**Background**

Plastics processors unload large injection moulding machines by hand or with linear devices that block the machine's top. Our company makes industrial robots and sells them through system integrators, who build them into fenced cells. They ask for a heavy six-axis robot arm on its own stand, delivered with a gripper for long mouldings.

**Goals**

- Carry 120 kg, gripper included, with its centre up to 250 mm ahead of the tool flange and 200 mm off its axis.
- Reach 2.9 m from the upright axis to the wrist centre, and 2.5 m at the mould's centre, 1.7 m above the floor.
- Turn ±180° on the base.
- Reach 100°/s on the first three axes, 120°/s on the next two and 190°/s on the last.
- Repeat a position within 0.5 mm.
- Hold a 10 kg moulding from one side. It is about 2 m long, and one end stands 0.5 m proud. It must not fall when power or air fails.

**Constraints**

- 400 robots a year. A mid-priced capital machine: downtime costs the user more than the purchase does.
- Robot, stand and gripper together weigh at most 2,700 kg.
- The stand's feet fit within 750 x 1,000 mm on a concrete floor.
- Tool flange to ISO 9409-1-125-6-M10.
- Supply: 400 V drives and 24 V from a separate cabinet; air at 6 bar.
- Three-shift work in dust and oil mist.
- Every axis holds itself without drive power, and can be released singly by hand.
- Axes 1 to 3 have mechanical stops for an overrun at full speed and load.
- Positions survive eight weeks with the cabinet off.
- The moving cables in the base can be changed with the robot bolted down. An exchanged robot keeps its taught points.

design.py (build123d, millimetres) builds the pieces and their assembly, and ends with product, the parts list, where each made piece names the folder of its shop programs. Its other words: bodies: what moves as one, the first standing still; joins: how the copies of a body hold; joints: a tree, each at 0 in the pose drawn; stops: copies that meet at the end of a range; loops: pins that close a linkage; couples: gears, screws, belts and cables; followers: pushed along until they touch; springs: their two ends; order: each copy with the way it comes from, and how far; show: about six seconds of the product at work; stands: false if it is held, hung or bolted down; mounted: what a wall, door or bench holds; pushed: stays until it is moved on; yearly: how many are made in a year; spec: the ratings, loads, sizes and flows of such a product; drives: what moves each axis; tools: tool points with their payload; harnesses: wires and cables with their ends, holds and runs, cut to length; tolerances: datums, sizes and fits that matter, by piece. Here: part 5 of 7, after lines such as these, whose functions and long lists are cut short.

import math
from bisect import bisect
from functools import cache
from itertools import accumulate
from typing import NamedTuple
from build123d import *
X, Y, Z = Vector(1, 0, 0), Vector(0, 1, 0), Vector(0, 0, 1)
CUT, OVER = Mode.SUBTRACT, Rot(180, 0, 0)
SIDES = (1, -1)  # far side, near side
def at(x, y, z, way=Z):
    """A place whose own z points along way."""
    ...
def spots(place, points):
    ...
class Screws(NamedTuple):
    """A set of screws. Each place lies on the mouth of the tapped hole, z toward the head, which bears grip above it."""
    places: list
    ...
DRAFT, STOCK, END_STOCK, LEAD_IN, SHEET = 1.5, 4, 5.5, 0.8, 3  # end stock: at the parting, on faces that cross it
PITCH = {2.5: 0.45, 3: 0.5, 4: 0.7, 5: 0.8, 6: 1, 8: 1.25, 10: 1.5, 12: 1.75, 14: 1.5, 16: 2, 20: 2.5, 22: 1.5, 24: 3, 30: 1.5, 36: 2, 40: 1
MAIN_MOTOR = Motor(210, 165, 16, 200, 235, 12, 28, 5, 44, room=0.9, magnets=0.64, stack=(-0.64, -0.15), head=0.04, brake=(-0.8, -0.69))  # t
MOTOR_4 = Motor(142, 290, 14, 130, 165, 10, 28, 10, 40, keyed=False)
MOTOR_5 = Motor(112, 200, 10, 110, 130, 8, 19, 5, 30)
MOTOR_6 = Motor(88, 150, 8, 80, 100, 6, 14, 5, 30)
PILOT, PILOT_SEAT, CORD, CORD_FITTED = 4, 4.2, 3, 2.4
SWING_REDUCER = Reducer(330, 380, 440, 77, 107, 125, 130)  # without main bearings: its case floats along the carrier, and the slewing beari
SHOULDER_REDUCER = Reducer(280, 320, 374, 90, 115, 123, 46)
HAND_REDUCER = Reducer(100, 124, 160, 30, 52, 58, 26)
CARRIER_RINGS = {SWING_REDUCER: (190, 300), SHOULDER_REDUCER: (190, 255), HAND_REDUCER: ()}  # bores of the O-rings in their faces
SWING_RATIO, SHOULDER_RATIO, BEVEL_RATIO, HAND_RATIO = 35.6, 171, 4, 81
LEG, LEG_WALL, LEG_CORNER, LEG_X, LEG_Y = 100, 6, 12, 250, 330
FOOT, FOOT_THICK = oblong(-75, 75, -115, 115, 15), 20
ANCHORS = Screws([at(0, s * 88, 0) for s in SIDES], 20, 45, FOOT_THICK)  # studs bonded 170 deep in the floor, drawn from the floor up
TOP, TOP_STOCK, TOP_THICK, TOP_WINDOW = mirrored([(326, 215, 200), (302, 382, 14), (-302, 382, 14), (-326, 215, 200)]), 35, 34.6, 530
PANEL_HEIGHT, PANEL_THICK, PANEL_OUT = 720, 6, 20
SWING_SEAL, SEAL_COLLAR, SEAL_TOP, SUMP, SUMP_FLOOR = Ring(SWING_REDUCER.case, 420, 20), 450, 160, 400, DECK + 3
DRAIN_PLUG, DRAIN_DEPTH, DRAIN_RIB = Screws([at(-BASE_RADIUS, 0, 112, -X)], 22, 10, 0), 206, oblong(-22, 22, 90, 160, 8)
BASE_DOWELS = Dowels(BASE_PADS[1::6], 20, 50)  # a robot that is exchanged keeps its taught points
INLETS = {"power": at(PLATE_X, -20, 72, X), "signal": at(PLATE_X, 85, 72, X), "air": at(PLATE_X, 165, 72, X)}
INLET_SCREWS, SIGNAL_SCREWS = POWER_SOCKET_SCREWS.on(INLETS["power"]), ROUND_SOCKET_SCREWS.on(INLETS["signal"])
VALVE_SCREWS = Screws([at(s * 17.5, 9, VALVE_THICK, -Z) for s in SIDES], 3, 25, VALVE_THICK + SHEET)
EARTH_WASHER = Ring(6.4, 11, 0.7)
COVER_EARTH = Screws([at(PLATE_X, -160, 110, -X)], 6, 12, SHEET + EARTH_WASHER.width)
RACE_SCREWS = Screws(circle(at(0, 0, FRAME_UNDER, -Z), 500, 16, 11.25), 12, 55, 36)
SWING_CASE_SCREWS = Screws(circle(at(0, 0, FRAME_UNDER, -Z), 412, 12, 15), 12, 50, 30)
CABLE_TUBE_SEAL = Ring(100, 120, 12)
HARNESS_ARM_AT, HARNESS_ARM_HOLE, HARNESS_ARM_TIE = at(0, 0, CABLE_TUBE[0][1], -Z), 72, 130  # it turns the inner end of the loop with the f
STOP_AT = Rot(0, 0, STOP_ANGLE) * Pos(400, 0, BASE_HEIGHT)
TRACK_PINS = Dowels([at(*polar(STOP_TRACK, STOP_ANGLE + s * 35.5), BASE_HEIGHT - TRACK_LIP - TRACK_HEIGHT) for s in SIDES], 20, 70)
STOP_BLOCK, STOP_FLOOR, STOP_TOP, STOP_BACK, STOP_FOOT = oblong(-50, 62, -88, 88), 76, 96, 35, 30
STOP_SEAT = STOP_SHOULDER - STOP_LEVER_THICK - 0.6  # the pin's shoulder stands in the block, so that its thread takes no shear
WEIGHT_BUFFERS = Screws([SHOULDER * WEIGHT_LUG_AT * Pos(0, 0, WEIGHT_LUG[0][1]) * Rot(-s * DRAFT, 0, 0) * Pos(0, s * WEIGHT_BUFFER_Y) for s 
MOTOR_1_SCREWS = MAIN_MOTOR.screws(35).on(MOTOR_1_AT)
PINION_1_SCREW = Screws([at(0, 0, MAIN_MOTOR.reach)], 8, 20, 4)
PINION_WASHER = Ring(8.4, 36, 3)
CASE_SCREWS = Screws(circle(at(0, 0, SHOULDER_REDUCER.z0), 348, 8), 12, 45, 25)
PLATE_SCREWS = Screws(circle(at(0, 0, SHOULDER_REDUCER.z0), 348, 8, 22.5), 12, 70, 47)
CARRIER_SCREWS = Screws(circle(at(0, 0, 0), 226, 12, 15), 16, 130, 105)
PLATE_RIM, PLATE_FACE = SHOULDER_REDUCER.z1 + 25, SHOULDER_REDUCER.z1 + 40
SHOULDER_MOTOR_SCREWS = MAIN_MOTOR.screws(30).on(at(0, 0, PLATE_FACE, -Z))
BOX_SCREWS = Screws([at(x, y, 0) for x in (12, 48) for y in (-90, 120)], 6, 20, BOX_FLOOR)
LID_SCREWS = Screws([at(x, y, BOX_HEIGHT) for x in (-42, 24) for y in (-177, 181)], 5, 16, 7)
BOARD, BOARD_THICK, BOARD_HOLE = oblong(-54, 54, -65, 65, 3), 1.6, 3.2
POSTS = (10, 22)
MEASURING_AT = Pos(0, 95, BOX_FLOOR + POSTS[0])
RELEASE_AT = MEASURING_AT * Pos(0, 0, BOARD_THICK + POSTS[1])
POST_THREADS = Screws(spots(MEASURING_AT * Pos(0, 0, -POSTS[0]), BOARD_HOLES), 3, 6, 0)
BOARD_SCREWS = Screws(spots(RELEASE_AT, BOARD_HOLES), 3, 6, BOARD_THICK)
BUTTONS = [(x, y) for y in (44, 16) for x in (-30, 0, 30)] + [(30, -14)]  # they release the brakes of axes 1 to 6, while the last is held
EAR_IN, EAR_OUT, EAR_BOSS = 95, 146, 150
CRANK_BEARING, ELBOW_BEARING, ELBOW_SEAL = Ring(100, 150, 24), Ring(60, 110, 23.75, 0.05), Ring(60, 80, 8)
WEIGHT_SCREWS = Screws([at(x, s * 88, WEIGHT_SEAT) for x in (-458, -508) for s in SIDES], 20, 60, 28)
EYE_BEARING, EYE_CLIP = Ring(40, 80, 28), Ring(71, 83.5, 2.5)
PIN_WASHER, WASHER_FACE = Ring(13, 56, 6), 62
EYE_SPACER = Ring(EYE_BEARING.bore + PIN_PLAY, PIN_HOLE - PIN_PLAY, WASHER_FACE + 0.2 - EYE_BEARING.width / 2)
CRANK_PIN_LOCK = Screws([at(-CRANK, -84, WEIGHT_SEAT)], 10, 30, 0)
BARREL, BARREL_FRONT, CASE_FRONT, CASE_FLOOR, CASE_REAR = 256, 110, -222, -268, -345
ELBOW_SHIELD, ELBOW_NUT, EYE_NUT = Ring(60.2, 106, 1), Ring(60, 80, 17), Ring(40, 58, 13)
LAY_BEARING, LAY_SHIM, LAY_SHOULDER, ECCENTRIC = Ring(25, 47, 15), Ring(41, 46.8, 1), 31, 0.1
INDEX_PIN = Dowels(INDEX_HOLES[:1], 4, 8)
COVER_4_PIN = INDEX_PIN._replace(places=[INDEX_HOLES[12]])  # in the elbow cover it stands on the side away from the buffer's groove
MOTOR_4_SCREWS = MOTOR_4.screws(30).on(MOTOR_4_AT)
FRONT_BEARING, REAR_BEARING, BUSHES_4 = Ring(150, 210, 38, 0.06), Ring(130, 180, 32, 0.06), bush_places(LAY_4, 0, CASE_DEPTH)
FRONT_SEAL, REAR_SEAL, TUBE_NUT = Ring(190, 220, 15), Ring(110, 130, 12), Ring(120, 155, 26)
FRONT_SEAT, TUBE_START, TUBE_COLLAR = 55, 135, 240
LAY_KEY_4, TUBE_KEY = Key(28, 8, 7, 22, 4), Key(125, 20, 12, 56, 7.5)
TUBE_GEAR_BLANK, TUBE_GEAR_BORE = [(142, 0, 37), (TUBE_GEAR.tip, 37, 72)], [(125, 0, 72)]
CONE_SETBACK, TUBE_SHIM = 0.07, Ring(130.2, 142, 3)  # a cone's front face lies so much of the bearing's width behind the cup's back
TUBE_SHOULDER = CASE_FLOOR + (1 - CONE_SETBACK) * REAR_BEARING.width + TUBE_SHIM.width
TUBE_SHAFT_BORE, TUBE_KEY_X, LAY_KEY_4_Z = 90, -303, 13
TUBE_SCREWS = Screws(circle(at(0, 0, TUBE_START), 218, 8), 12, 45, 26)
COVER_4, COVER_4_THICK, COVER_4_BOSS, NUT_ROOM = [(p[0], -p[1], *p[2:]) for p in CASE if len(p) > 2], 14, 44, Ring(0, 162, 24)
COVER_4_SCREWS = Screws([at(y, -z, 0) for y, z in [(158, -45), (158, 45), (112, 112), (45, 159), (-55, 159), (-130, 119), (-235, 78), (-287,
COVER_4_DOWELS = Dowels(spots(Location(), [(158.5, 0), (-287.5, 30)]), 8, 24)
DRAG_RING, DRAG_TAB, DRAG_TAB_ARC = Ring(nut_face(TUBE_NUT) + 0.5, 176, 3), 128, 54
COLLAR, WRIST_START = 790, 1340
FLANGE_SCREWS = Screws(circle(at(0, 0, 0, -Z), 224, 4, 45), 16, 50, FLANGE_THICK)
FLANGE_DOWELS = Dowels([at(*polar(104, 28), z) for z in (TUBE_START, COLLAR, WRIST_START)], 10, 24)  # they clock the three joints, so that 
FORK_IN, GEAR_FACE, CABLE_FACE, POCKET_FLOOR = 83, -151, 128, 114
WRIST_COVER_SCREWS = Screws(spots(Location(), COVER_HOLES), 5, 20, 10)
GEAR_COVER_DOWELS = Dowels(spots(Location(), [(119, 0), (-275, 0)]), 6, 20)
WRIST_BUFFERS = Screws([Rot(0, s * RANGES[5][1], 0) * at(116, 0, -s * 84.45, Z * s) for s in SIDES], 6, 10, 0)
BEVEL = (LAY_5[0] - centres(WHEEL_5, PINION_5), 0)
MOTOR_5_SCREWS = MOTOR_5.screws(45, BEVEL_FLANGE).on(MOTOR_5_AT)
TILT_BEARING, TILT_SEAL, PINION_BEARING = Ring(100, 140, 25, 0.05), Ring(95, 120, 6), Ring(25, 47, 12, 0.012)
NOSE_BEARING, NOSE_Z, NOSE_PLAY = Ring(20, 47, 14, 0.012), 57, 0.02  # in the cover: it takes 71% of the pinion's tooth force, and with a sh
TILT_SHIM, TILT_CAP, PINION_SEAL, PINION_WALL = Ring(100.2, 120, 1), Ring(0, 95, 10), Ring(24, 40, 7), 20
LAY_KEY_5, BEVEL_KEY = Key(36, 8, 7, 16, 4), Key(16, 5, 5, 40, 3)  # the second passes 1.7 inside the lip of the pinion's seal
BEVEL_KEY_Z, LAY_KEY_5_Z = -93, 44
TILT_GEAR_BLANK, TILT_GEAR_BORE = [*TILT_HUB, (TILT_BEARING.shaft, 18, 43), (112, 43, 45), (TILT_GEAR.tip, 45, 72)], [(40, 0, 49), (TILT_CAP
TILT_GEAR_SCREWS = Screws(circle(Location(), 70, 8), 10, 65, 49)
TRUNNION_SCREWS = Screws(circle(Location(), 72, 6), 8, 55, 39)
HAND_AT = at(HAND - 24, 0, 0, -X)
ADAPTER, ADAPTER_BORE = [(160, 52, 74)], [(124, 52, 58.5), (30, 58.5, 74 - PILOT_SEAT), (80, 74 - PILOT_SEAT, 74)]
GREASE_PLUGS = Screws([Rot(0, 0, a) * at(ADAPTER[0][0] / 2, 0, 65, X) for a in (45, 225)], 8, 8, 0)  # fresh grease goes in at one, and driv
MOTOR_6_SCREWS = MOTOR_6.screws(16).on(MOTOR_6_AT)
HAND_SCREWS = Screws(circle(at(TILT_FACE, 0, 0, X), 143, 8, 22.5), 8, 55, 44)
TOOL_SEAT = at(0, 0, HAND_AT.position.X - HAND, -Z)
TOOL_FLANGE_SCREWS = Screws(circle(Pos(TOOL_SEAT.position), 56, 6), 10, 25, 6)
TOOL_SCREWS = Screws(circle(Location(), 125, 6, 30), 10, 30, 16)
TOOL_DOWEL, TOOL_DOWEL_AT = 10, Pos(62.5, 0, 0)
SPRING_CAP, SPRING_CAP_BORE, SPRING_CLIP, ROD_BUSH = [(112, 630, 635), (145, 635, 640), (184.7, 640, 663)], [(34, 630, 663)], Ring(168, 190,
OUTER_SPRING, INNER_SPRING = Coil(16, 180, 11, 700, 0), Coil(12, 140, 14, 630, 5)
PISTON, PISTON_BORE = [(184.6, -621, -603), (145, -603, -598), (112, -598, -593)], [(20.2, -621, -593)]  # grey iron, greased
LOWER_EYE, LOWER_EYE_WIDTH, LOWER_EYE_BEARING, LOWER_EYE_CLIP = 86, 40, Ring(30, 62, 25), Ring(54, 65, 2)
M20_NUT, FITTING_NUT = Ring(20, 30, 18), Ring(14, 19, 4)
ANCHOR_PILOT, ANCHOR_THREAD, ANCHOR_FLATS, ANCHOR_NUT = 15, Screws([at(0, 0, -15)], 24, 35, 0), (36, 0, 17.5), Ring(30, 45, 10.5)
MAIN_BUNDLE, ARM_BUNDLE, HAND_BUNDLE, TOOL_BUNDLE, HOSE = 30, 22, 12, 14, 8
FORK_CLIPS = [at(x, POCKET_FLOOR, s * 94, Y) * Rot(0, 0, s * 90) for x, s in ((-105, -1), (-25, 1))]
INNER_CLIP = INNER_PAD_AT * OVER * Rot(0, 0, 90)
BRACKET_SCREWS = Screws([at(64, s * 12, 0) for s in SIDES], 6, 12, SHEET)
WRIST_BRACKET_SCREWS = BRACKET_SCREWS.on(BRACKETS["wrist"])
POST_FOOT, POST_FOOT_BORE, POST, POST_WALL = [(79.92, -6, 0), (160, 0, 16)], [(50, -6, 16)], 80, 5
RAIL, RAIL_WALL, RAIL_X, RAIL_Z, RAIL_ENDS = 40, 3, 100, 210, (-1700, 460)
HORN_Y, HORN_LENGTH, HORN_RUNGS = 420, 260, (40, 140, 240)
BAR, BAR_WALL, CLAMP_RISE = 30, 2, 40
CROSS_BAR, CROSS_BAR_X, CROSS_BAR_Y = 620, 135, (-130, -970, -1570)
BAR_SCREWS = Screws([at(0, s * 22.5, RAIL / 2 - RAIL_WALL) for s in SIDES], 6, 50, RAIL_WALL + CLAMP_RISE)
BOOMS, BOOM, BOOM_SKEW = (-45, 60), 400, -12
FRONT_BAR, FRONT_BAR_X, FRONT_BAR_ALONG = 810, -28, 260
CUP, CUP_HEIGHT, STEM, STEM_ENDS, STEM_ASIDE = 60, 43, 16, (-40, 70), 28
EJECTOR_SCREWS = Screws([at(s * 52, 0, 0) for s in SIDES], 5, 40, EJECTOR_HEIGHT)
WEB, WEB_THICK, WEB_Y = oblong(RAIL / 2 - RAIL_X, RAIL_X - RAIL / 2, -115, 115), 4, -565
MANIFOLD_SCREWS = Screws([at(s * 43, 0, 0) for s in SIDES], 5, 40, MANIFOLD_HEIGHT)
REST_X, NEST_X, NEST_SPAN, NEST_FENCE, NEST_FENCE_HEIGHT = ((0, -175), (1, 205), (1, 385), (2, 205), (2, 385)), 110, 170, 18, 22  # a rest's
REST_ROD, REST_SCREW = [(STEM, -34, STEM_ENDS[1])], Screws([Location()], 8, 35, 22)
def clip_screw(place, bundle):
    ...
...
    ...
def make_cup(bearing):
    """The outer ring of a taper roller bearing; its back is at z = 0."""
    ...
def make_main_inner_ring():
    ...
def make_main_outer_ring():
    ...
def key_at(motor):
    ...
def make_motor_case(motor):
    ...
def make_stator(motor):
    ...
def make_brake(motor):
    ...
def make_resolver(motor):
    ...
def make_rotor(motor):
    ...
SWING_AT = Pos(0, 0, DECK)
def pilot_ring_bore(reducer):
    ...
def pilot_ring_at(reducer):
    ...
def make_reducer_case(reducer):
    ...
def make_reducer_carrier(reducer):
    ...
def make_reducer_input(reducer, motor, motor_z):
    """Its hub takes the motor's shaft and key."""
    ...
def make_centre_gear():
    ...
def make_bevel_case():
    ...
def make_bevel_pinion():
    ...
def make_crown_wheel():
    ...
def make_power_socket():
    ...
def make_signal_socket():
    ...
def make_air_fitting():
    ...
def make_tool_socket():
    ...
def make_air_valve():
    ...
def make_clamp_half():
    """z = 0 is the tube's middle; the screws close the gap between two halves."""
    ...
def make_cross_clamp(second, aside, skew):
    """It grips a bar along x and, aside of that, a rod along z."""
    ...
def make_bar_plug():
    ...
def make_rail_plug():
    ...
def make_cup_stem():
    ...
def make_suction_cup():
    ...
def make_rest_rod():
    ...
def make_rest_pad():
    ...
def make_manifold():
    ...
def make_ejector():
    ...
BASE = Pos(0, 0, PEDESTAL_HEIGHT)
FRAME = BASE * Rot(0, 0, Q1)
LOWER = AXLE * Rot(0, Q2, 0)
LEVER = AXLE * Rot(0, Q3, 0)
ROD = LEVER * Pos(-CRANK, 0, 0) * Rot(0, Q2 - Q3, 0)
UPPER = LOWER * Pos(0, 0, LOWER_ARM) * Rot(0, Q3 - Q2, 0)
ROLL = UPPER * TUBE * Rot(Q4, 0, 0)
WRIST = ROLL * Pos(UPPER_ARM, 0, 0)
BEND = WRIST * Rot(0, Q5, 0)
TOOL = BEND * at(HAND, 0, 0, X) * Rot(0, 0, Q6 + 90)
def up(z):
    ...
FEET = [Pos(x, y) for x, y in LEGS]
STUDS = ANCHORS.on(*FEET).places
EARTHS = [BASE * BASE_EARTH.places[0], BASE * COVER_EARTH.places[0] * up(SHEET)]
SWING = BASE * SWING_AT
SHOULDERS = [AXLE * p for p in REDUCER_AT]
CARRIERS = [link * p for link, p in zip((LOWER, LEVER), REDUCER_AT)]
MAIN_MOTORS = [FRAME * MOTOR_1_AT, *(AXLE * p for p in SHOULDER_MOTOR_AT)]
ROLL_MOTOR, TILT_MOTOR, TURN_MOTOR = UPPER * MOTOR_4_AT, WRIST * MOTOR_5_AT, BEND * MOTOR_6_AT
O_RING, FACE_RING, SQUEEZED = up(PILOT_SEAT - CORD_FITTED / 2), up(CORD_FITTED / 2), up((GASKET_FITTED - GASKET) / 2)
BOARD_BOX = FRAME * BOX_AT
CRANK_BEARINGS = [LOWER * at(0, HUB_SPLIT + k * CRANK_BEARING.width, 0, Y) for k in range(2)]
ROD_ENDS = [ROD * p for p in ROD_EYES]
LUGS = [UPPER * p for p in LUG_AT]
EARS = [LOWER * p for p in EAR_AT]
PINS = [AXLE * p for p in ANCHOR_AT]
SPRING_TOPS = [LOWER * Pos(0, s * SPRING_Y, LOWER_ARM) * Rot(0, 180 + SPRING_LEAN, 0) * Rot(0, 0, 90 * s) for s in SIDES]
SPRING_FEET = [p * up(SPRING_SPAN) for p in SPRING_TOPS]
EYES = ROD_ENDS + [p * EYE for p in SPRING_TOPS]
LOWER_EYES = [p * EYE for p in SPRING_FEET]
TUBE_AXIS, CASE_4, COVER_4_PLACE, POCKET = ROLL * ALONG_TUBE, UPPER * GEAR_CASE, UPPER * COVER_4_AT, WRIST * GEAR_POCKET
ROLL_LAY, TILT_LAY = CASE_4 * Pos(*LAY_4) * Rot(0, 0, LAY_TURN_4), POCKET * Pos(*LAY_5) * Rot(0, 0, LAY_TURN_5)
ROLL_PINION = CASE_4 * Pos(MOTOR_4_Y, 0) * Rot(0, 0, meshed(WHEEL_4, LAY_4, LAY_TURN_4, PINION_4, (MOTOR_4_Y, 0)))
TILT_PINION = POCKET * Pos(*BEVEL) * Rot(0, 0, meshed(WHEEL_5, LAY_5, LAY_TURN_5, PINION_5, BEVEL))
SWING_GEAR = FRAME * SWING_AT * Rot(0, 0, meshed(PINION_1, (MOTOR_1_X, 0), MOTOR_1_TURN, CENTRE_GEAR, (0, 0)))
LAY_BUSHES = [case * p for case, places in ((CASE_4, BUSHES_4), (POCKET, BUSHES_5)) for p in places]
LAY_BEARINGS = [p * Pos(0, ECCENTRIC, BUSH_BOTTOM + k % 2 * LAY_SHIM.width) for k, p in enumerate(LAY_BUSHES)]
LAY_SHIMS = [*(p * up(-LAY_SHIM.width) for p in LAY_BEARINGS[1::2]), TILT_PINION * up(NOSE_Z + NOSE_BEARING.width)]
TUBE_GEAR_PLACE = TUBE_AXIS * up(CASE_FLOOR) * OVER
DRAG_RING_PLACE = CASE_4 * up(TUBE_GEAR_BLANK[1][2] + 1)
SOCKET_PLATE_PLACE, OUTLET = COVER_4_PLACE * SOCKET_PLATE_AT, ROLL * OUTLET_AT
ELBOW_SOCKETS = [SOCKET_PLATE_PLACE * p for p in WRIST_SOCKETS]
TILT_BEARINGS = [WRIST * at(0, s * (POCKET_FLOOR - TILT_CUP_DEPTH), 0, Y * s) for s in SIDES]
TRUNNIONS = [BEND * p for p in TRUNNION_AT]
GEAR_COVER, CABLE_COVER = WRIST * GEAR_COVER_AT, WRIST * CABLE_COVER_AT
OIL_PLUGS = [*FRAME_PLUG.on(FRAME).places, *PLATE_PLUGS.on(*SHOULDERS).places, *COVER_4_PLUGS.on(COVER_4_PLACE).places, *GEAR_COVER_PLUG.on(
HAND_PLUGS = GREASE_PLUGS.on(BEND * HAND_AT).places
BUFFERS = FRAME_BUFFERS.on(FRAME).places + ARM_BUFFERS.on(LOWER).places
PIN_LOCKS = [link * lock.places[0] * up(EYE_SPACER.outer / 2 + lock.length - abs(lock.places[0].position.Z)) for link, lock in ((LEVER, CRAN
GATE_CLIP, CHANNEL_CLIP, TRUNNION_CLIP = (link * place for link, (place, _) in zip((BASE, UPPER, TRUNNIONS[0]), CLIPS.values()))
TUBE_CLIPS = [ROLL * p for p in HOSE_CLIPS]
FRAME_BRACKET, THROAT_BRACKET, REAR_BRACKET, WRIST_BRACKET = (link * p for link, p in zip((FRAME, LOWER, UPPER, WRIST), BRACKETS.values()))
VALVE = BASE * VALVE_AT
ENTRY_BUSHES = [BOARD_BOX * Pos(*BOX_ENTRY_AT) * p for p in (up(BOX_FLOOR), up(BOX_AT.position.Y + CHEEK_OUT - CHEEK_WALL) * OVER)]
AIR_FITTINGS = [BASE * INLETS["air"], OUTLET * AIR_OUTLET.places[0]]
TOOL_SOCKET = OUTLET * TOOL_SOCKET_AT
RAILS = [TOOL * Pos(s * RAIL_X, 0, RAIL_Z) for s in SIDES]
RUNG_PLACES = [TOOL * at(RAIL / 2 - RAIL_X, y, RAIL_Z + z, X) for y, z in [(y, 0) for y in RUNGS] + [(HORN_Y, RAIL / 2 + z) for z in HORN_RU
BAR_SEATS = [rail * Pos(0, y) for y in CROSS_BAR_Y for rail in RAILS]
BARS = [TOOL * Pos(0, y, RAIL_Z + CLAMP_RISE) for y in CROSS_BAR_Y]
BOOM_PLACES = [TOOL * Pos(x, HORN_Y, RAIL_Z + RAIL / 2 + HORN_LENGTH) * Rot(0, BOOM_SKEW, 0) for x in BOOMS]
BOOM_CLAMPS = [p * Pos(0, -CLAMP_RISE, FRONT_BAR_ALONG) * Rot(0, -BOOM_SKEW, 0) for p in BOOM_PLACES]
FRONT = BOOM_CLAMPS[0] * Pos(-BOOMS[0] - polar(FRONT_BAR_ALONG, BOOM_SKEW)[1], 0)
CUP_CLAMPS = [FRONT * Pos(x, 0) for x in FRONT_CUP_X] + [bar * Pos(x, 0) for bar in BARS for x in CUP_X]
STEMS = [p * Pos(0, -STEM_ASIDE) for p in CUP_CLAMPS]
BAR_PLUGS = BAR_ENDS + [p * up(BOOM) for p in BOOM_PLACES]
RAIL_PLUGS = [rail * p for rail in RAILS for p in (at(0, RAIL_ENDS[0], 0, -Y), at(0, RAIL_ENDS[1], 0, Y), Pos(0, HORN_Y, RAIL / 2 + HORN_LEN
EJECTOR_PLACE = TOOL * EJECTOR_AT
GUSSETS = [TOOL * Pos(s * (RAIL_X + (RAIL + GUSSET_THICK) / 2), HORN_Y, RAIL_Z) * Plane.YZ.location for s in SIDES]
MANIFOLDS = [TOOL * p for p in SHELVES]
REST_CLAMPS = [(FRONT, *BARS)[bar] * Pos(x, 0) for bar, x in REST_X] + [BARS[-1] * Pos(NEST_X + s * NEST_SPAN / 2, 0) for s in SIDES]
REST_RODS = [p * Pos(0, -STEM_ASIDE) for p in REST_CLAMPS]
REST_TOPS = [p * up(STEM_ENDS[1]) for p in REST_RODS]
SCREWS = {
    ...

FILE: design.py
    "Main bearing screw": RACE_SCREWS.on(FRAME),
    "Swing case screw": SWING_CASE_SCREWS.on(FRAME),
    "Swing pinion screw": PINION_1_SCREW.on(MAIN_MOTORS[0]),
    "Motor 1 screw": MOTOR_1_SCREWS.on(FRAME),
    "Motor 2 screw": SHOULDER_MOTOR_SCREWS.on(SHOULDERS[0]),
    "Motor 3 screw": SHOULDER_MOTOR_SCREWS.on(SHOULDERS[1]),
    "Case 2 screw": CASE_SCREWS.on(SHOULDERS[0]),
    "Case 3 screw": CASE_SCREWS.on(SHOULDERS[1]),
    "Plate 2 screw": PLATE_SCREWS.on(SHOULDERS[0]),
    "Plate 3 screw": PLATE_SCREWS.on(SHOULDERS[1]),
    "Board box screw": BOX_SCREWS.on(BOARD_BOX),
    "Board screw": BOARD_SCREWS.on(BOARD_BOX),
    "Lid screw": LID_SCREWS.on(BOARD_BOX),
    "Frame bracket screw": BRACKET_SCREWS.on(FRAME_BRACKET),
    "Lower arm screw": CARRIER_SCREWS.on(CARRIERS[0]),
    "Throat bracket screw": BRACKET_SCREWS.on(THROAT_BRACKET),
    "Crank screw": CARRIER_SCREWS.on(CARRIERS[1]),
    "Counterweight screw": WEIGHT_SCREWS.on(LEVER),
    "Motor 4 screw": MOTOR_4_SCREWS.on(UPPER),
    "Elbow cover screw": COVER_4_SCREWS.on(COVER_4_PLACE),
    "Channel clip screw": clip_screw(CHANNEL_CLIP, ARM_BUNDLE),
    "Rear bracket screw": BRACKET_SCREWS.on(REAR_BRACKET),
    "Arm tube screw": TUBE_SCREWS.on(TUBE_AXIS),
    "Extender screw": FLANGE_SCREWS.on(TUBE_AXIS * up(COLLAR)),
    "Wrist screw": FLANGE_SCREWS.on(TUBE_AXIS * up(WRIST_START)),
    "Inner clip screw": clip_screw(ROLL * INNER_CLIP, TOOL_BUNDLE),
    "Hose clip screw": hose_clip_screws(TUBE_START, WRIST_START).on(ROLL),
    "Motor 5 screw": MOTOR_5_SCREWS.on(WRIST),
    "Wrist bracket screw": WRIST_BRACKET_SCREWS.on(WRIST),
    "Gear cover screw": WRIST_COVER_SCREWS.on(GEAR_COVER),
    "Cable cover screw": WRIST_COVER_SCREWS.on(CABLE_COVER),
    "Trunnion screw": TRUNNION_SCREWS.on(TRUNNIONS[0]),
    "Tilt gear screw": TILT_GEAR_SCREWS.on(TRUNNIONS[1]),
    "Motor 6 screw": MOTOR_6_SCREWS.on(BEND),
    "Hand reducer screw": HAND_SCREWS.on(BEND),
    "Tool flange screw": TOOL_FLANGE_SCREWS.on(TOOL),
    "Tool screw": TOOL_SCREWS.on(TOOL),
    "Bar clamp screw": BAR_SCREWS.on(*BAR_SEATS),
    "Ejector screw": EJECTOR_SCREWS.on(EJECTOR_PLACE),
    "Manifold screw": MANIFOLD_SCREWS.on(*MANIFOLDS),
    "Rest screw": REST_SCREW.on(*REST_TOPS),
}


def screwed(name):
    screws = SCREWS[name]
    return [p * up(screws.grip) * make_cap_screw(screws.d, screws.length) for p in screws.places]


if __name__ == "__main__":
    assembly = Compound(children=[
        BASE * make_pedestal_top(),  # Pedestal top-1
        *[p * up(FOOT_THICK) * make_pedestal_leg() for p in FEET],  # Pedestal leg
        *[p * make_pedestal_foot() for p in FEET],  # Pedestal foot
        *[BASE * Rot(0, 0, a) * at(0, -LEG_Y - PANEL_OUT, -TOP_THICK, -Y) * make_side_panel() for a in (0, 180)],  # Side panel
        BASE * at(LEG_X + PANEL_OUT, 0, -TOP_THICK, X) * make_end_panel(),  # End panel-1
        BASE * Rot(0, 0, 180) * at(LEG_X + PANEL_OUT, 0, -TOP_THICK, X) * make_service_panel(),  # Service panel-1
        *[p * up(ANCHORS.length) * make_floor_stud() for p in STUDS],  # Floor stud
        *[p * up(ANCHORS.grip) * make_nut(M20_NUT) for p in STUDS],  # Floor nut

        BASE * make_base(),  # Base-1
        *[BASE * p * up(-BASE_DOWELS.length / 2) * make_dowel(*BASE_DOWELS[1:]) for p in BASE_DOWELS.places],  # Base dowel
        BASE * make_base_pan(),  # Base pan-1
        BASE * make_pan_hatch(),  # Pan hatch-1
        BASE * make_hatch_rim(),  # Hatch rim-1
        BASE * make_main_outer_ring(),  # Main bearing outer ring-1
        FRAME * make_main_inner_ring(),  # Main bearing inner ring-1
        BASE * make_clamp_ring(),  # Clamp ring-1
        SWING * up(-CABLE_TUBE_SEAL.width - 0.5) * make_seal(CABLE_TUBE_SEAL),  # Cable tube seal-1
        BASE * up(SEAL_TOP) * OVER * make_seal(SWING_SEAL),  # Swing seal-1
        SWING * make_reducer_carrier(SWING_REDUCER),  # Swing reducer carrier-1
        FRAME * SWING_AT * make_reducer_case(SWING_REDUCER),  # Swing reducer case-1
        SWING_GEAR * make_centre_gear(),  # Swing reducer centre gear-1
        FRAME * SWING_AT * pilot_ring_at(SWING_REDUCER) * make_o_ring(pilot_ring_bore(SWING_REDUCER)),  # Swing reducer pilot O-ring-1
        SWING * FACE_RING * make_o_ring(CARRIER_RINGS[SWING_REDUCER][0]),  # Swing reducer face O-ring-1
        SWING * FACE_RING * make_o_ring(CARRIER_RINGS[SWING_REDUCER][1]),  # Swing reducer rim O-ring-1
        BASE * STOP_AT * make_stop_block(),  # Stop block-1
        BASE * make_stop_shoe(),  # Stop shoe-1
        *[BASE * p * up(-TRACK_PINS.length / 2) * make_dowel(*TRACK_PINS[1:]) for p in TRACK_PINS.places],  # Track pin
        BASE * STOP_AT * up(STOP_FLOOR) * make_stop_lever(),  # Stop lever-1
        BASE * STOP_AT * up(STOP_FLOOR - STOP_SEAT) * make_stop_pin(),  # Stop pin-1
        BASE * make_connector_cover(),  # Connector cover-1
        BASE * INLETS["power"] * make_power_socket(),  # Power socket-1
        BASE * INLETS["signal"] * make_signal_socket(),  # Signal socket-1
        *[p * make_air_fitting() for p in AIR_FITTINGS],  # Air fitting
        *[p * up(-SHEET) * OVER * make_nut(FITTING_NUT) for p in (*AIR_FITTINGS, TOOL_SOCKET)],  # Air fitting nut
        *[p * OVER * make_nylon_insert_nut(INLET_SCREWS.d) for p in SCREWS["Socket screw"].places],  # Socket nut
        VALVE * make_air_valve(),  # Air valve-1
        *[p * OVER * make_nylon_insert_nut(VALVE_SCREWS.d) for p in SCREWS["Valve screw"].places],  # Valve nut
        GATE_CLIP * make_clip(MAIN_BUNDLE),  # Gate clip-1
        *[p * make_ring(EARTH_WASHER) for p in EARTHS],  # Earth washer
        BASE * COVER_EARTH.places[0] * OVER * make_nylon_insert_nut(COVER_EARTH.d),  # Cover earth nut-1

        FRAME * make_frame(),  # Frame-1
        FRAME * make_cable_tube(),  # Cable tube-1
        FRAME * HARNESS_ARM_AT * make_harness_arm(),  # Harness arm-1
        *[p * make_motor_case(MAIN_MOTOR) for p in MAIN_MOTORS],  # Main motor case
        *[p * make_stator(MAIN_MOTOR) for p in MAIN_MOTORS],  # Main motor stator
        *[p * make_brake(MAIN_MOTOR) for p in MAIN_MOTORS],  # Main motor brake
        *[p * make_resolver(MAIN_MOTOR) for p in MAIN_MOTORS],  # Main motor resolver
        *[p * make_rotor(MAIN_MOTOR) for p in MAIN_MOTORS],  # Main motor rotor
        *[p * key_at(MAIN_MOTOR) * make_key(MAIN_MOTOR.key) for p in MAIN_MOTORS],  # Main motor key
        *[p * O_RING * make_o_ring(o_ring_bore(MAIN_MOTOR)) for p in MAIN_MOTORS],  # Main motor O-ring
        MAIN_MOTORS[0] * make_swing_pinion(),  # Swing pinion-1
        MAIN_MOTORS[0] * up(PINION_1_BLANK[-1][2]) * make_ring(PINION_WASHER),  # Swing pinion washer-1
        *[p * make_reducer_case(SHOULDER_REDUCER) for p in SHOULDERS],  # Shoulder reducer case
        *[p * make_reducer_carrier(SHOULDER_REDUCER) for p in CARRIERS],  # Shoulder reducer carrier
        *[p * up(PLATE_FACE) * OVER * make_reducer_input(SHOULDER_REDUCER, MAIN_MOTOR, PLATE_FACE) for p in MAIN_MOTORS[1:]],  # Shoulder reducer input
        *[p * pilot_ring_at(SHOULDER_REDUCER) * make_o_ring(pilot_ring_bore(SHOULDER_REDUCER)) for p in SHOULDERS],  # Shoulder reducer pilot O-ring
        *[p * FACE_RING * make_o_ring(CARRIER_RINGS[SHOULDER_REDUCER][0]) for p in CARRIERS],  # Shoulder reducer face O-ring
        *[p * FACE_RING * make_o_ring(CARRIER_RINGS[SHOULDER_REDUCER][1]) for p in CARRIERS],  # Shoulder reducer rim O-ring
        *[p * make_motor_plate() for p in SHOULDERS],  # Motor plate
        *[p * make_oil_plug() for p in OIL_PLUGS],  # Oil plug
        BASE * DRAIN_PLUG.places[0] * up(-1) * make_drain_plug(),  # Drain plug-1
        *[p * make_buffer() for p in BUFFERS],  # Buffer
        *[FRAME * p * make_weight_buffer() for p in WEIGHT_BUFFERS.places],  # Weight buffer
        BOARD_BOX * make_board_box(),  # Board box-1
        BOARD_BOX * make_box_lid(),  # Box lid-1
        BOARD_BOX * SQUEEZED * make_lid_gasket(),  # Lid gasket-1
        *[p * make_entry_bush() for p in ENTRY_BUSHES],  # Entry bush
        BOARD_BOX * MEASURING_AT * make_measurement_board(),  # Measurement board-1
        BOARD_BOX * RELEASE_AT * make_brake_board(),  # Brake board-1
        *[BOARD_BOX * p * up(BOARD_THICK) * make_release_button() for p in spots(RELEASE_AT, BUTTONS)],  # Release button
        *[BOARD_BOX * p * make_standoff(POSTS[0]) for p in POST_THREADS.places],  # Short standoff
        *[BOARD_BOX * p * up(POSTS[0] + BOARD_THICK) * make_standoff(POSTS[1]) for p in POST_THREADS.places],  # Long standoff
        *[p * make_cable_bracket() for p in (FRAME_BRACKET, THROAT_BRACKET, REAR_BRACKET)],  # Cable bracket

        LOWER * make_lower_arm(),  # Lower arm-1
        CHANNEL_CLIP * make_clip(ARM_BUNDLE),  # Channel clip-1
        *[p * make_outer_ring(CRANK_BEARING) for p in CRANK_BEARINGS],  # Crank bearing outer ring
        *[p * make_inner_ring(CRANK_BEARING) for p in CRANK_BEARINGS],  # Crank bearing inner ring
        LEVER * make_crank(),  # Crank-1
        LEVER * make_counterweight(),  # Counterweight-1
        ROD * make_parallel_rod(),  # Parallel rod-1
        ROD_ENDS[0] * make_crank_pin(),  # Crank pin-1
        ROD_ENDS[1] * make_tail_pin(),  # Tail pin-1
        *[p * make_set_screw(*CRANK_PIN_LOCK[1:3]) for p in PIN_LOCKS],  # Pin lock screw
        *[p * OVER * up(EYE_BEARING.width / 2) * make_rod_spacer() for p in ROD_ENDS],  # Rod spacer
        *[p * OVER * up(EYE_BEARING.width / 2 + EYE_SPACER.width) * make_ring(PIN_WASHER) for p in ROD_ENDS],  # Pin washer
        *[p * up(-EYE_BEARING.width / 2) * make_outer_ring(EYE_BEARING) for p in EYES],  # Eye bearing outer ring
        *[p * up(-EYE_BEARING.width / 2) * make_inner_ring(EYE_BEARING) for p in EYES],  # Eye bearing inner ring
        *[p * up(EYE_BEARING.width / 2) * make_circlip(EYE_CLIP) for p in EYES],  # Eye circlip

        *[p * make_spring_head() for p in SPRING_TOPS],  # Spring head
        *[p * make_spring_tube() for p in SPRING_TOPS],  # Spring tube
        *[p * make_spring_cap() for p in SPRING_TOPS],  # Spring cap
        *[p * up(SPRING_CAP[-1][2]) * make_circlip(SPRING_CLIP) for p in SPRING_TOPS],  # Cap circlip
        *[p * up(SPRING_CAP[0][1] + 1.5) * make_ring(ROD_BUSH) for p in SPRING_TOPS],  # Rod bush
        *[p * make_piston() for p in SPRING_FEET],  # Piston
        *[p * make_piston_rod() for p in SPRING_FEET],  # Piston rod
        *[p * up(PISTON[0][1]) * OVER * make_nut(M20_NUT) for p in SPRING_FEET],  # Piston nut
        *[p * up(PISTON[0][2]) * make_balancing_spring() for p in SPRING_FEET],  # Balancing spring
        *[p * up(PISTON[0][2] + INNER_SPRING.step) * make_inner_spring() for p in SPRING_FEET],  # Inner spring
        *[p * make_rod_eye() for p in SPRING_FEET],  # Rod eye
        *[p * up(-LOWER_EYE_BEARING.width / 2) * make_outer_ring(LOWER_EYE_BEARING) for p in LOWER_EYES],  # Anchor bearing outer ring
        *[p * up(-LOWER_EYE_BEARING.width / 2) * make_inner_ring(LOWER_EYE_BEARING) for p in LOWER_EYES],  # Anchor bearing inner ring
        *[p * up(LOWER_EYE_BEARING.width / 2) * make_circlip(LOWER_EYE_CLIP) for p in LOWER_EYES],  # Anchor circlip
        *[p * make_anchor_pin() for p in PINS],  # Anchor pin
        *[p * up(LOWER_EYE_BEARING.width / 2) * make_lock_nut(ANCHOR_NUT) for p in LOWER_EYES],  # Anchor nut
        *[p * up(EYE_BEARING.width / 2) * make_lock_nut(EYE_NUT) for p in EYES[2:]],  # Eye nut

        UPPER * make_elbow_housing(),  # Elbow housing-1
        *[p * make_elbow_shaft() for p in LUGS],  # Elbow shaft
        *[p * up(-ELBOW_BEARING.width) * make_cup(ELBOW_BEARING) for p in EARS],  # Elbow bearing outer ring
        *[p * up(-ELBOW_BEARING.width) * make_cone(ELBOW_BEARING) for p in EARS],  # Elbow bearing inner ring
        *[p * up(EAR_IN - EAR_OUT + 3) * make_seal(ELBOW_SEAL) for p in EARS],  # Elbow seal
        *[p * make_ring(ELBOW_SHIELD) for p in EARS],  # Elbow shield

        *[p * up(ELBOW_SHIELD.width) * make_lock_nut(ELBOW_NUT) for p in EARS],  # Elbow nut
        COVER_4_PLACE * make_elbow_cover(),  # Elbow cover-1
        SOCKET_PLATE_PLACE * make_socket_plate(),  # Socket plate-1
        ELBOW_SOCKETS[0] * make_signal_socket(),  # Elbow power socket-1
        ELBOW_SOCKETS[1] * make_signal_socket(),  # Elbow signal socket-1
        DRAG_RING_PLACE * make_drag_ring(),  # Drag ring-1
        DRAG_RING_PLACE * up(DRAG_RING.width / 2) * make_roll_buffer(),  # Roll buffer-1
        *[COVER_4_PLACE * p * up(-COVER_4_DOWELS.length / 2) * make_dowel(*COVER_4_DOWELS[1:]) for p in COVER_4_DOWELS.places],  # Elbow cover dowel
        ROLL_MOTOR * make_motor_case(MOTOR_4),  # Roll motor case-1
        ROLL_MOTOR * make_stator(MOTOR_4),  # Roll motor stator-1
        ROLL_MOTOR * make_brake(MOTOR_4),  # Roll motor brake-1
        ROLL_MOTOR * make_resolver(MOTOR_4),  # Roll motor resolver-1
        ROLL_MOTOR * make_rotor(MOTOR_4),  # Roll motor rotor-1
        ROLL_MOTOR * O_RING * make_o_ring(o_ring_bore(MOTOR_4)),  # Roll motor O-ring-1
        ROLL_PINION * make_roll_pinion(),  # Roll pinion-1
        ROLL_LAY * make_roll_lay_shaft(),  # Roll lay shaft-1
        ROLL_LAY * make_roll_wheel(),  # Roll wheel-1
        ROLL_LAY * keyed(LAY_KEY_4, LAY_KEY_4_Z) * make_key(LAY_KEY_4),  # Roll wheel key-1
        *[p * make_lay_outer_ring() for p in LAY_BEARINGS],  # Lay bearing outer ring
        *[p * make_lay_inner_ring() for p in LAY_BEARINGS],  # Lay bearing inner ring
        *[p * make_ring(LAY_SHIM) for p in LAY_SHIMS],  # Lay shim
        *[p * make_lay_bush() for p in LAY_BUSHES],  # Lay bush
        *[p * pin.places[0] * up(-pin.length / 2) * make_dowel(*pin[1:]) for p, pin in zip(LAY_BUSHES, (INDEX_PIN, COVER_4_PIN, INDEX_PIN, INDEX_PIN))],  # Index pin
        TUBE_AXIS * make_tube_shaft(),  # Tube shaft-1
        TUBE_AXIS * up(TUBE_SHOULDER - TUBE_SHIM.width) * make_ring(TUBE_SHIM),  # Tube shim-1
        TUBE_GEAR_PLACE * make_tube_gear(),  # Tube gear-1
        TUBE_AXIS * keyed(TUBE_KEY, TUBE_KEY_X) * make_key(TUBE_KEY),  # Tube gear key-1
        TUBE_AXIS * up(CASE_FLOOR - TUBE_GEAR_BLANK[1][2]) * OVER * make_lock_nut(TUBE_NUT),  # Tube nut-1
        TUBE_AXIS * up(FRONT_SEAT) * make_cup(FRONT_BEARING),  # Front bearing outer ring-1
        TUBE_AXIS * up(FRONT_SEAT) * make_cone(FRONT_BEARING),  # Front bearing inner ring-1
        CASE_4 * up(-REAR_BEARING.width) * make_cup(REAR_BEARING),  # Rear bearing outer ring-1
        CASE_4 * up(-REAR_BEARING.width) * make_cone(REAR_BEARING),  # Rear bearing inner ring-1
        TUBE_AXIS * up(BARREL_FRONT) * OVER * make_seal(FRONT_SEAL),  # Front seal-1
        COVER_4_PLACE * up(COVER_4_BOSS - 4) * OVER * make_seal(REAR_SEAL),  # Rear seal-1
        TUBE_AXIS * make_arm_tube(),  # Arm tube-1
        OUTLET * make_outlet_plate(),  # Outlet plate-1
        TOOL_SOCKET * make_tool_socket(),  # Tool socket-1
        TUBE_AXIS * make_extender(),  # Extender-1
        *[TUBE_AXIS * p * up(-FLANGE_DOWELS.length / 2) * make_dowel(*FLANGE_DOWELS[1:]) for p in FLANGE_DOWELS.places],  # Flange dowel
        *[p * make_clip(TOOL_BUNDLE) for p in TUBE_CLIPS],  # Hose clip
        ROLL * INNER_CLIP * make_clip(TOOL_BUNDLE),  # Inner clip-1

        WRIST * make_wrist_fork(),  # Wrist fork-1
        GEAR_COVER * make_gear_cover(),  # Gear cover-1
        CABLE_COVER * make_cable_cover(),  # Cable cover-1
        CABLE_COVER * SQUEEZED * make_wrist_gasket(),  # Wrist gasket-1
        *[WRIST * p * make_wrist_buffer() for p in WRIST_BUFFERS.places],  # Wrist buffer
        *[WRIST * p * make_clip(HAND_BUNDLE) for p in FORK_CLIPS],  # Fork clip
        *[GEAR_COVER * p * up(-GEAR_COVER_DOWELS.length / 2) * make_dowel(*GEAR_COVER_DOWELS[1:]) for p in GEAR_COVER_DOWELS.places],  # Gear cover dowel
        TILT_MOTOR * make_motor_case(MOTOR_5),  # Tilt motor case-1
        TILT_MOTOR * make_stator(MOTOR_5),  # Tilt motor stator-1
        TILT_MOTOR * make_brake(MOTOR_5),  # Tilt motor brake-1
        TILT_MOTOR * make_resolver(MOTOR_5),  # Tilt motor resolver-1
        TILT_MOTOR * make_rotor(MOTOR_5),  # Tilt motor rotor-1
        TILT_MOTOR * key_at(MOTOR_5) * make_key(MOTOR_5.key),  # Tilt motor key-1
        TILT_MOTOR * O_RING * make_o_ring(o_ring_bore(MOTOR_5)),  # Tilt motor O-ring-1
        WRIST_BRACKET * make_wrist_cable_bracket(),  # Wrist cable bracket-1
        TILT_MOTOR * make_bevel_case(),  # Bevel gearbox case-1
        TILT_MOTOR * make_bevel_pinion(),  # Bevel gearbox pinion-1
        TILT_PINION * up(-POCKET_FLOOR) * make_crown_wheel(),  # Bevel gearbox wheel-1
        TILT_PINION * make_tilt_pinion(),  # Tilt pinion-1
        TILT_PINION * keyed(BEVEL_KEY, BEVEL_KEY_Z) * make_key(BEVEL_KEY),  # Tilt pinion key-1
        TILT_PINION * up(-PINION_BEARING.width) * make_outer_ring(PINION_BEARING),  # Pinion bearing outer ring-1
        TILT_PINION * up(-PINION_BEARING.width) * make_inner_ring(PINION_BEARING),  # Pinion bearing inner ring-1
        TILT_PINION * up(NOSE_Z) * make_outer_ring(NOSE_BEARING),  # Nose bearing outer ring-1
        TILT_PINION * up(NOSE_Z) * make_inner_ring(NOSE_BEARING),  # Nose bearing inner ring-1
        POCKET * Pos(*BEVEL, -PINION_WALL) * make_seal(PINION_SEAL),  # Pinion seal-1
        TILT_LAY * make_tilt_lay_shaft(),  # Tilt lay shaft-1
        TILT_LAY * make_tilt_wheel(),  # Tilt wheel-1
        TILT_LAY * keyed(LAY_KEY_5, LAY_KEY_5_Z) * make_key(LAY_KEY_5),  # Tilt wheel key-1
        *[p * make_cup(TILT_BEARING) for p in TILT_BEARINGS],  # Tilt bearing outer ring
        *[p * make_cone(TILT_BEARING) for p in TILT_BEARINGS],  # Tilt bearing inner ring
        *[WRIST * at(0, s * FORK_IN, 0, Y * s) * make_seal(TILT_SEAL) for s in SIDES],  # Tilt seal
        BEND * make_tilt_housing(),  # Tilt housing-1
        TRUNNIONS[0] * make_trunnion(),  # Trunnion-1
        TRUNNION_CLIP * make_clip(HAND_BUNDLE),  # Trunnion clip-1
        TRUNNIONS[1] * make_tilt_gear(),  # Tilt gear-1
        TRUNNIONS[1] * up(TILT_GEAR_BLANK[-1][2] - TILT_CAP.width - 1) * make_sealing_cap(),  # Sealing cap-1
        TILT_BEARINGS[0] * up(TILT_BEARING.width) * make_ring(TILT_SHIM),  # Tilt shim-1
        TURN_MOTOR * make_motor_case(MOTOR_6),  # Turn motor case-1
        TURN_MOTOR * make_stator(MOTOR_6),  # Turn motor stator-1
        TURN_MOTOR * make_brake(MOTOR_6),  # Turn motor brake-1
        TURN_MOTOR * make_resolver(MOTOR_6),  # Turn motor resolver-1
        TURN_MOTOR * make_rotor(MOTOR_6),  # Turn motor rotor-1
        TURN_MOTOR * key_at(MOTOR_6) * make_key(MOTOR_6.key),  # Turn motor key-1
        TURN_MOTOR * O_RING * make_o_ring(o_ring_bore(MOTOR_6)),  # Turn motor O-ring-1
        BEND * HAND_AT * make_motor_adapter(),  # Motor adapter-1
        *[p * make_set_screw(*GREASE_PLUGS[1:3]) for p in HAND_PLUGS],  # Grease plug
        BEND * HAND_AT * make_reducer_case(HAND_REDUCER),  # Hand reducer case-1
        BEND * HAND_AT * pilot_ring_at(HAND_REDUCER) * make_o_ring(pilot_ring_bore(HAND_REDUCER)),  # Hand reducer pilot O-ring-1
        BEND * HAND_AT * make_reducer_input(HAND_REDUCER, MOTOR_6, ADAPTER[0][2]),  # Hand reducer input-1
        TOOL * TOOL_SEAT * make_reducer_carrier(HAND_REDUCER),  # Hand reducer carrier-1
        TOOL * make_tool_flange(),  # Tool flange-1
        TOOL * TOOL_DOWEL_AT * up(-14) * make_dowel(TOOL_DOWEL, 24),  # Tool dowel-1

        TOOL * make_gripper_foot(),  # Gripper foot-1
        TOOL * up(POST_FOOT[-1][2]) * make_gripper_post(),  # Gripper post-1
        TOOL * SADDLE_AT * make_gripper_saddle(),  # Gripper saddle-1
        *[p * RAIL_AT * make_gripper_rail() for p in RAILS],  # Gripper rail
        *[p * Pos(0, HORN_Y, RAIL / 2) * make_gripper_horn() for p in RAILS],  # Gripper horn
        *[p * make_gripper_rung() for p in RUNG_PLACES],  # Gripper rung
        *[p * make_gripper_boom() for p in BOOM_PLACES],  # Gripper boom
        *[p * at(CROSS_BAR_X - CROSS_BAR / 2, 0, 0, X) * make_cross_bar() for p in BARS],  # Cross bar
        FRONT * at(FRONT_BAR_X - FRONT_BAR / 2, 0, 0, X) * make_front_bar(),  # Front bar-1
        *[p * up(CLAMP_RISE) * side * make_clamp_half() for side in (OVER, Location()) for p in BAR_SEATS],  # Bar clamp half
        *[p * OVER * make_nylon_insert_nut(BAR_SCREWS.d) for p in SCREWS["Bar clamp screw"].places],  # Bar clamp nut
        *[p * make_cross_clamp(BAR, CLAMP_RISE, BOOM_SKEW) for p in BOOM_CLAMPS],  # Boom clamp
        *[p * make_cross_clamp(STEM, -STEM_ASIDE, 0) for p in CUP_CLAMPS],  # Cup clamp
        *[p * make_cup_stem() for p in STEMS],  # Cup stem
        *[p * make_suction_cup() for p in STEMS],  # Suction cup
        *[p * make_bar_plug() for p in BAR_PLUGS],  # Bar plug
        *[p * make_rail_plug() for p in RAIL_PLUGS],  # Rail plug
        EJECTOR_PLACE * make_ejector(),  # Ejector-1
        *[p * make_gripper_gusset() for p in GUSSETS],  # Gripper gusset
        TOOL * Pos(0, WEB_Y, RAIL_Z) * make_gripper_web(),  # Gripper web-1
        *[p * make_manifold_shelf() for p in MANIFOLDS],  # Manifold shelf
        *[p * make_manifold() for p in MANIFOLDS],  # Manifold
        *[p * make_cross_clamp(STEM, -STEM_ASIDE, 0) for p in REST_CLAMPS],  # Rest clamp
        *[p * make_rest_rod() for p in REST_RODS],  # Rest rod
        *[p * make_rest_pad() for p in REST_TOPS[:len(REST_X)]],  # Rest pad
        BARS[-1] * Pos(NEST_X, -STEM_ASIDE, STEM_ENDS[1]) * make_nest_block(),  # Nest block-1

        *screwed("Base screw"),  # Base screw
        *screwed("Clamp ring screw"),  # Clamp ring screw
        *screwed("Swing carrier screw"),  # Swing carrier screw
        *screwed("Stop block screw"),  # Stop block screw
        *screwed("Connector cover screw"),  # Connector cover screw
        *screwed("Socket screw"),  # Socket screw
        *screwed("Signal socket screw"),  # Signal socket screw
        *screwed("Valve screw"),  # Valve screw
        *screwed("Earth screw"),  # Earth screw
        *screwed("Cover earth screw"),  # Cover earth screw
        *screwed("Pan screw"),  # Pan screw
        *screwed("Hatch screw"),  # Hatch screw
        *screwed("Harness arm screw"),  # Harness arm screw
        *screwed("Crank pin screw"),  # Crank pin screw
        *screwed("Tail pin screw"),  # Tail pin screw
        *screwed("Head 1 screw"),  # Head 1 screw
        *screwed("Head 2 screw"),  # Head 2 screw
        *screwed("Socket plate screw"),  # Socket plate screw
        *screwed("Elbow socket screw"),  # Elbow socket screw
        *screwed("Outlet plate screw"),  # Outlet plate screw
        *screwed("Fork clip screw"),  # Fork clip screw
        *screwed("Trunnion clip screw"),  # Trunnion clip screw
        *screwed("Gate clip screw"),  # Gate clip screw
        *screwed("Main bearing screw"),  # Main bearing screw
        *screwed("Swing case screw"),  # Swing case screw
        *screwed("Swing pinion screw"),  # Swing pinion screw
        *screwed("Motor 1 screw"),  # Motor 1 screw
        *screwed("Motor 2 screw"),  # Motor 2 screw
        *screwed("Motor 3 screw"),  # Motor 3 screw
        *screwed("Case 2 screw"),  # Case 2 screw
        *screwed("Case 3 screw"),  # Case 3 screw
        *screwed("Plate 2 screw"),  # Plate 2 screw
        *screwed("Plate 3 screw"),  # Plate 3 screw
        *screwed("Board box screw"),  # Board box screw
        *screwed("Board screw"),  # Board screw
        *screwed("Lid screw"),  # Lid screw
        *screwed("Frame bracket screw"),  # Frame bracket screw
        *screwed("Lower arm screw"),  # Lower arm screw
        *screwed("Throat bracket screw"),  # Throat bracket screw
        *screwed("Crank screw"),  # Crank screw
        *screwed("Counterweight screw"),  # Counterweight screw
        *screwed("Motor 4 screw"),  # Motor 4 screw
        *screwed("Elbow cover screw"),  # Elbow cover screw
        *screwed("Channel clip screw"),  # Channel clip screw
        *screwed("Rear bracket screw"),  # Rear bracket screw
        *screwed("Arm tube screw"),  # Arm tube screw
        *screwed("Extender screw"),  # Extender screw
        *screwed("Wrist screw"),  # Wrist screw
        *screwed("Hose clip screw"),  # Hose clip screw
        *screwed("Inner clip screw"),  # Inner clip screw
        *screwed("Motor 5 screw"),  # Motor 5 screw
        *screwed("Wrist bracket screw"),  # Wrist bracket screw
        *screwed("Gear cover screw"),  # Gear cover screw
        *screwed("Cable cover screw"),  # Cable cover screw
        *screwed("Trunnion screw"),  # Trunnion screw
        *screwed("Tilt gear screw"),  # Tilt gear screw
        *screwed("Motor 6 screw"),  # Motor 6 screw
        *screwed("Hand reducer screw"),  # Hand reducer screw
        *screwed("Tool flange screw"),  # Tool flange screw
        *screwed("Tool screw"),  # Tool screw
        *screwed("Bar clamp screw"),  # Bar clamp screw
        *screwed("Ejector screw"),  # Ejector screw
        *screwed("Manifold screw"),  # Manifold screw
        *screwed("Rest screw"),  # Rest screw
    ])


# ---------------------------------------------------------------- product

def xyz(place, *point):
    return [round(v, 3) + 0 for v in (place * Pos(*point) if point else place).position]


def way(place, direction=Z):
    return [round(v, 6) + 0 for v in (place * Pos(direction)).position - place.position]


def each(*names, nos=(1,)):
    """Copies by name: all screws of a set, else those with these numbers."""
    return [f"{name}-{k}" for name in names for k in (first(len(SCREWS[name].places)) if name in SCREWS else nos)]


def first(count):
    return range(1, count + 1)


def made(material, finish, *names):
    return {name: {"folder": name.lower().replace(" ", "_"), "material": material, "finish": finish} for name in names}


def bought(name, grams, finish="blackened steel", material="steel", **more):
    return {"bought": name, "material": material, "finish": finish, "grams": grams, **more}


def male(d, z0, z1):
    return [{"male": True, "d": d, "pitch": PITCH[d], "from": [0, 0, z0], "to": [0, 0, z1]}]


def female(screws, depth=None):
    return [{"male": False, "d": screws.d, "pitch": PITCH[screws.d], "from": xyz(p), "to": xyz(p, 0, 0, -(depth or screws.depth))} for p in screws.places]


def nut(name, ring, grams):
    return bought(name, grams, "steel", threads=female(Screws([up(ring.width)], ring.bore, 0, 0), ring.width))


def unit(name, title, finish="ground steel", **parts):
    """The parts of one bought unit, each with its grams."""
    return {f"{name} {part.replace('_', ' ')}": bought(title, grams, finish) for part, grams in parts.items()}


def reducer_unit(name, title, o_rings, **parts):
    title += ", with its O-rings"
    return {**unit(name, title, **parts), **{f"{name} {ring} O-ring": bought(title, grams, "black rubber", "rubber NBR") for ring, grams in o_rings.items()}}


def sized(title, ring):
    return f"{title} {ring.bore:g} x {ring.outer:g} x {ring.width:g}"


def bearing(name, title, ring, grams):
    return {part: {**entry, "material": "bearing steel 100Cr6"} for part, entry in unit(name, sized(title + ",", ring), outer_ring=round(0.27 * grams), inner_ring=round(0.73 * grams)).items()}


def seal(ring, grams):
    return bought(sized("rotary shaft seal", ring) + ", type A, nbr", grams, "black rubber", "rubber NBR")


def parallel_key(key):
    return bought(f"parallel key DIN6885 A {key.width} x {key.height} x {key.length}, steel C45", round(key.width * key.height * key.length / 140, 1), "steel", "steel C45")


def servo(name, motor, rating, grams):
    title = f"AC servo motor {rating}, with 24 V spring brake and resolver"
    parts = {"case": (0.27, ORANGE), "stator": (0.38, "copper"), "brake": (0.13, "blackened steel"), "resolver": (0.02, "zinc steel"), "rotor": (0.2, "ground steel")}
    return {**{f"{name} {part}": bought(title, round(share * grams), finish) for part, (share, finish) in parts.items()},
            f"{name} O-ring": {"bought": f"ORING {o_ring_bore(motor)}x{CORD}"}, **({f"{name} key": parallel_key(motor.key)} if motor.keyed else {})}


def fixed_parts(motor):
    return [f"{motor} motor {part}" for part in ("case", "stator", "brake", "resolver")]


ORANGE, BLACK = "#e8500f paint", "black paint"
PIECES = {
    **made("mild steel S235", BLACK, "Pedestal top", "Pedestal leg", "Pedestal foot", "Side panel", "End panel", "Service panel"),
    **made("ductile iron", ORANGE, "Base", "Clamp ring", "Frame", "Motor plate", "Lower arm", "Crank", "Parallel rod", "Rod eye", "Elbow housing", "Elbow cover", "Arm tube", "Extender", "Wrist fork", "Tilt housing"),
    **made("cast iron", ORANGE, "Counterweight"),
    **made("cast steel", ORANGE, "Spring head"),
    **made("aluminium A356", ORANGE, "Board box", "Box lid", "Gear cover", "Cable cover"),
    **made("structural steel S355", ORANGE, "Spring tube", "Spring cap", "Stop block"),
    **made("structural steel S355", "blackened steel", "Rod spacer", "Stop shoe"),
    **made("wear steel 450 HB", "blackened steel", "Stop lever", "Drag ring"),
    **made("cast iron", "blackened steel", "Piston"),
    **made("alloy steel 42CrMo4", "chrome", "Piston rod"),
    **made("rubber NBR", "black rubber", "Wrist gasket", "Lid gasket"),
    **made("TPU", "#c8a23c plastic", "Roll buffer"),
    **made("steel DC01", ORANGE, "Outlet plate", "Socket plate"),
    **made("steel DC01", "#7d7a70 paint", "Connector cover"),
    **made("steel DC01", "zinc steel", "Pan hatch", "Hatch rim"),
    **made("galvanised steel DX51D", "zinc steel", "Cable bracket", "Wrist cable bracket", "Base pan", "Harness arm"),
    **made("alloy steel 42CrMo4", "ground steel", "Swing pinion", "Roll pinion", "Roll wheel", "Roll lay shaft", "Tube gear", "Tilt pinion", "Tilt wheel", "Tilt lay shaft", "Tilt gear",
           "Trunnion", "Crank pin", "Tail pin"),
    **made("alloy steel 42CrMo4", ORANGE, "Tube shaft", "Elbow shaft", "Anchor pin"),
    **made("steel C45", "blackened steel", "Cable tube", "Motor adapter", "Tool flange", "Lay bush"),
    **made("spring steel", "blackened steel", "Balancing spring", "Inner spring"),
    **made("FR4", "green", "Measurement board", "Brake board"),
    **made("aluminium 6061-T6", "aluminium", "Gripper foot", "Gripper post", "Gripper saddle", "Gripper rail", "Gripper horn", "Gripper rung", "Gripper boom", "Cross bar", "Front bar",
           "Gripper gusset", "Gripper web", "Manifold shelf", "Rest rod"),
    **made("acetal (POM)", "white plastic", "Nest block"),

    **servo("Main motor", MAIN_MOTOR, "400 V 5.2 kW, 35 N m at 14 A, 84 N m peak, 3000 rpm at most", 28000),
    **servo("Roll motor", MOTOR_4, "400 V 1.5 kW, 14 N m at 4 A, 32 N m peak, 1500 rpm at most", 18000),
    **servo("Tilt motor", MOTOR_5, "400 V 1.5 kW, 8.2 N m at 4 A, 18 N m peak, 2000 rpm at most", 9000),
    **servo("Turn motor", MOTOR_6, "400 V 1.1 kW, 4.7 N m at 3 A, 10 N m peak, 3000 rpm at most", 4600),
    **reducer_unit("Swing reducer", f"hollow cycloidal reducer size 320, component set without main bearings, case ground for a lip seal, and centre gear, {SWING_RATIO}:1", {"pilot": 10, "face": 5, "rim": 8}, case=28000, carrier=42000, centre_gear=9000),
    **reducer_unit("Shoulder reducer", f"cycloidal reducer size 500, 5100 N m rated, {SHOULDER_RATIO}:1", {"pilot": 8, "face": 5, "rim": 7}, case=22000, carrier=42500, input=1500),
    **reducer_unit("Hand reducer", f"cycloidal reducer size 35, {HAND_RATIO}:1", {"pilot": 3}, case=2600, carrier=2900, input=200),
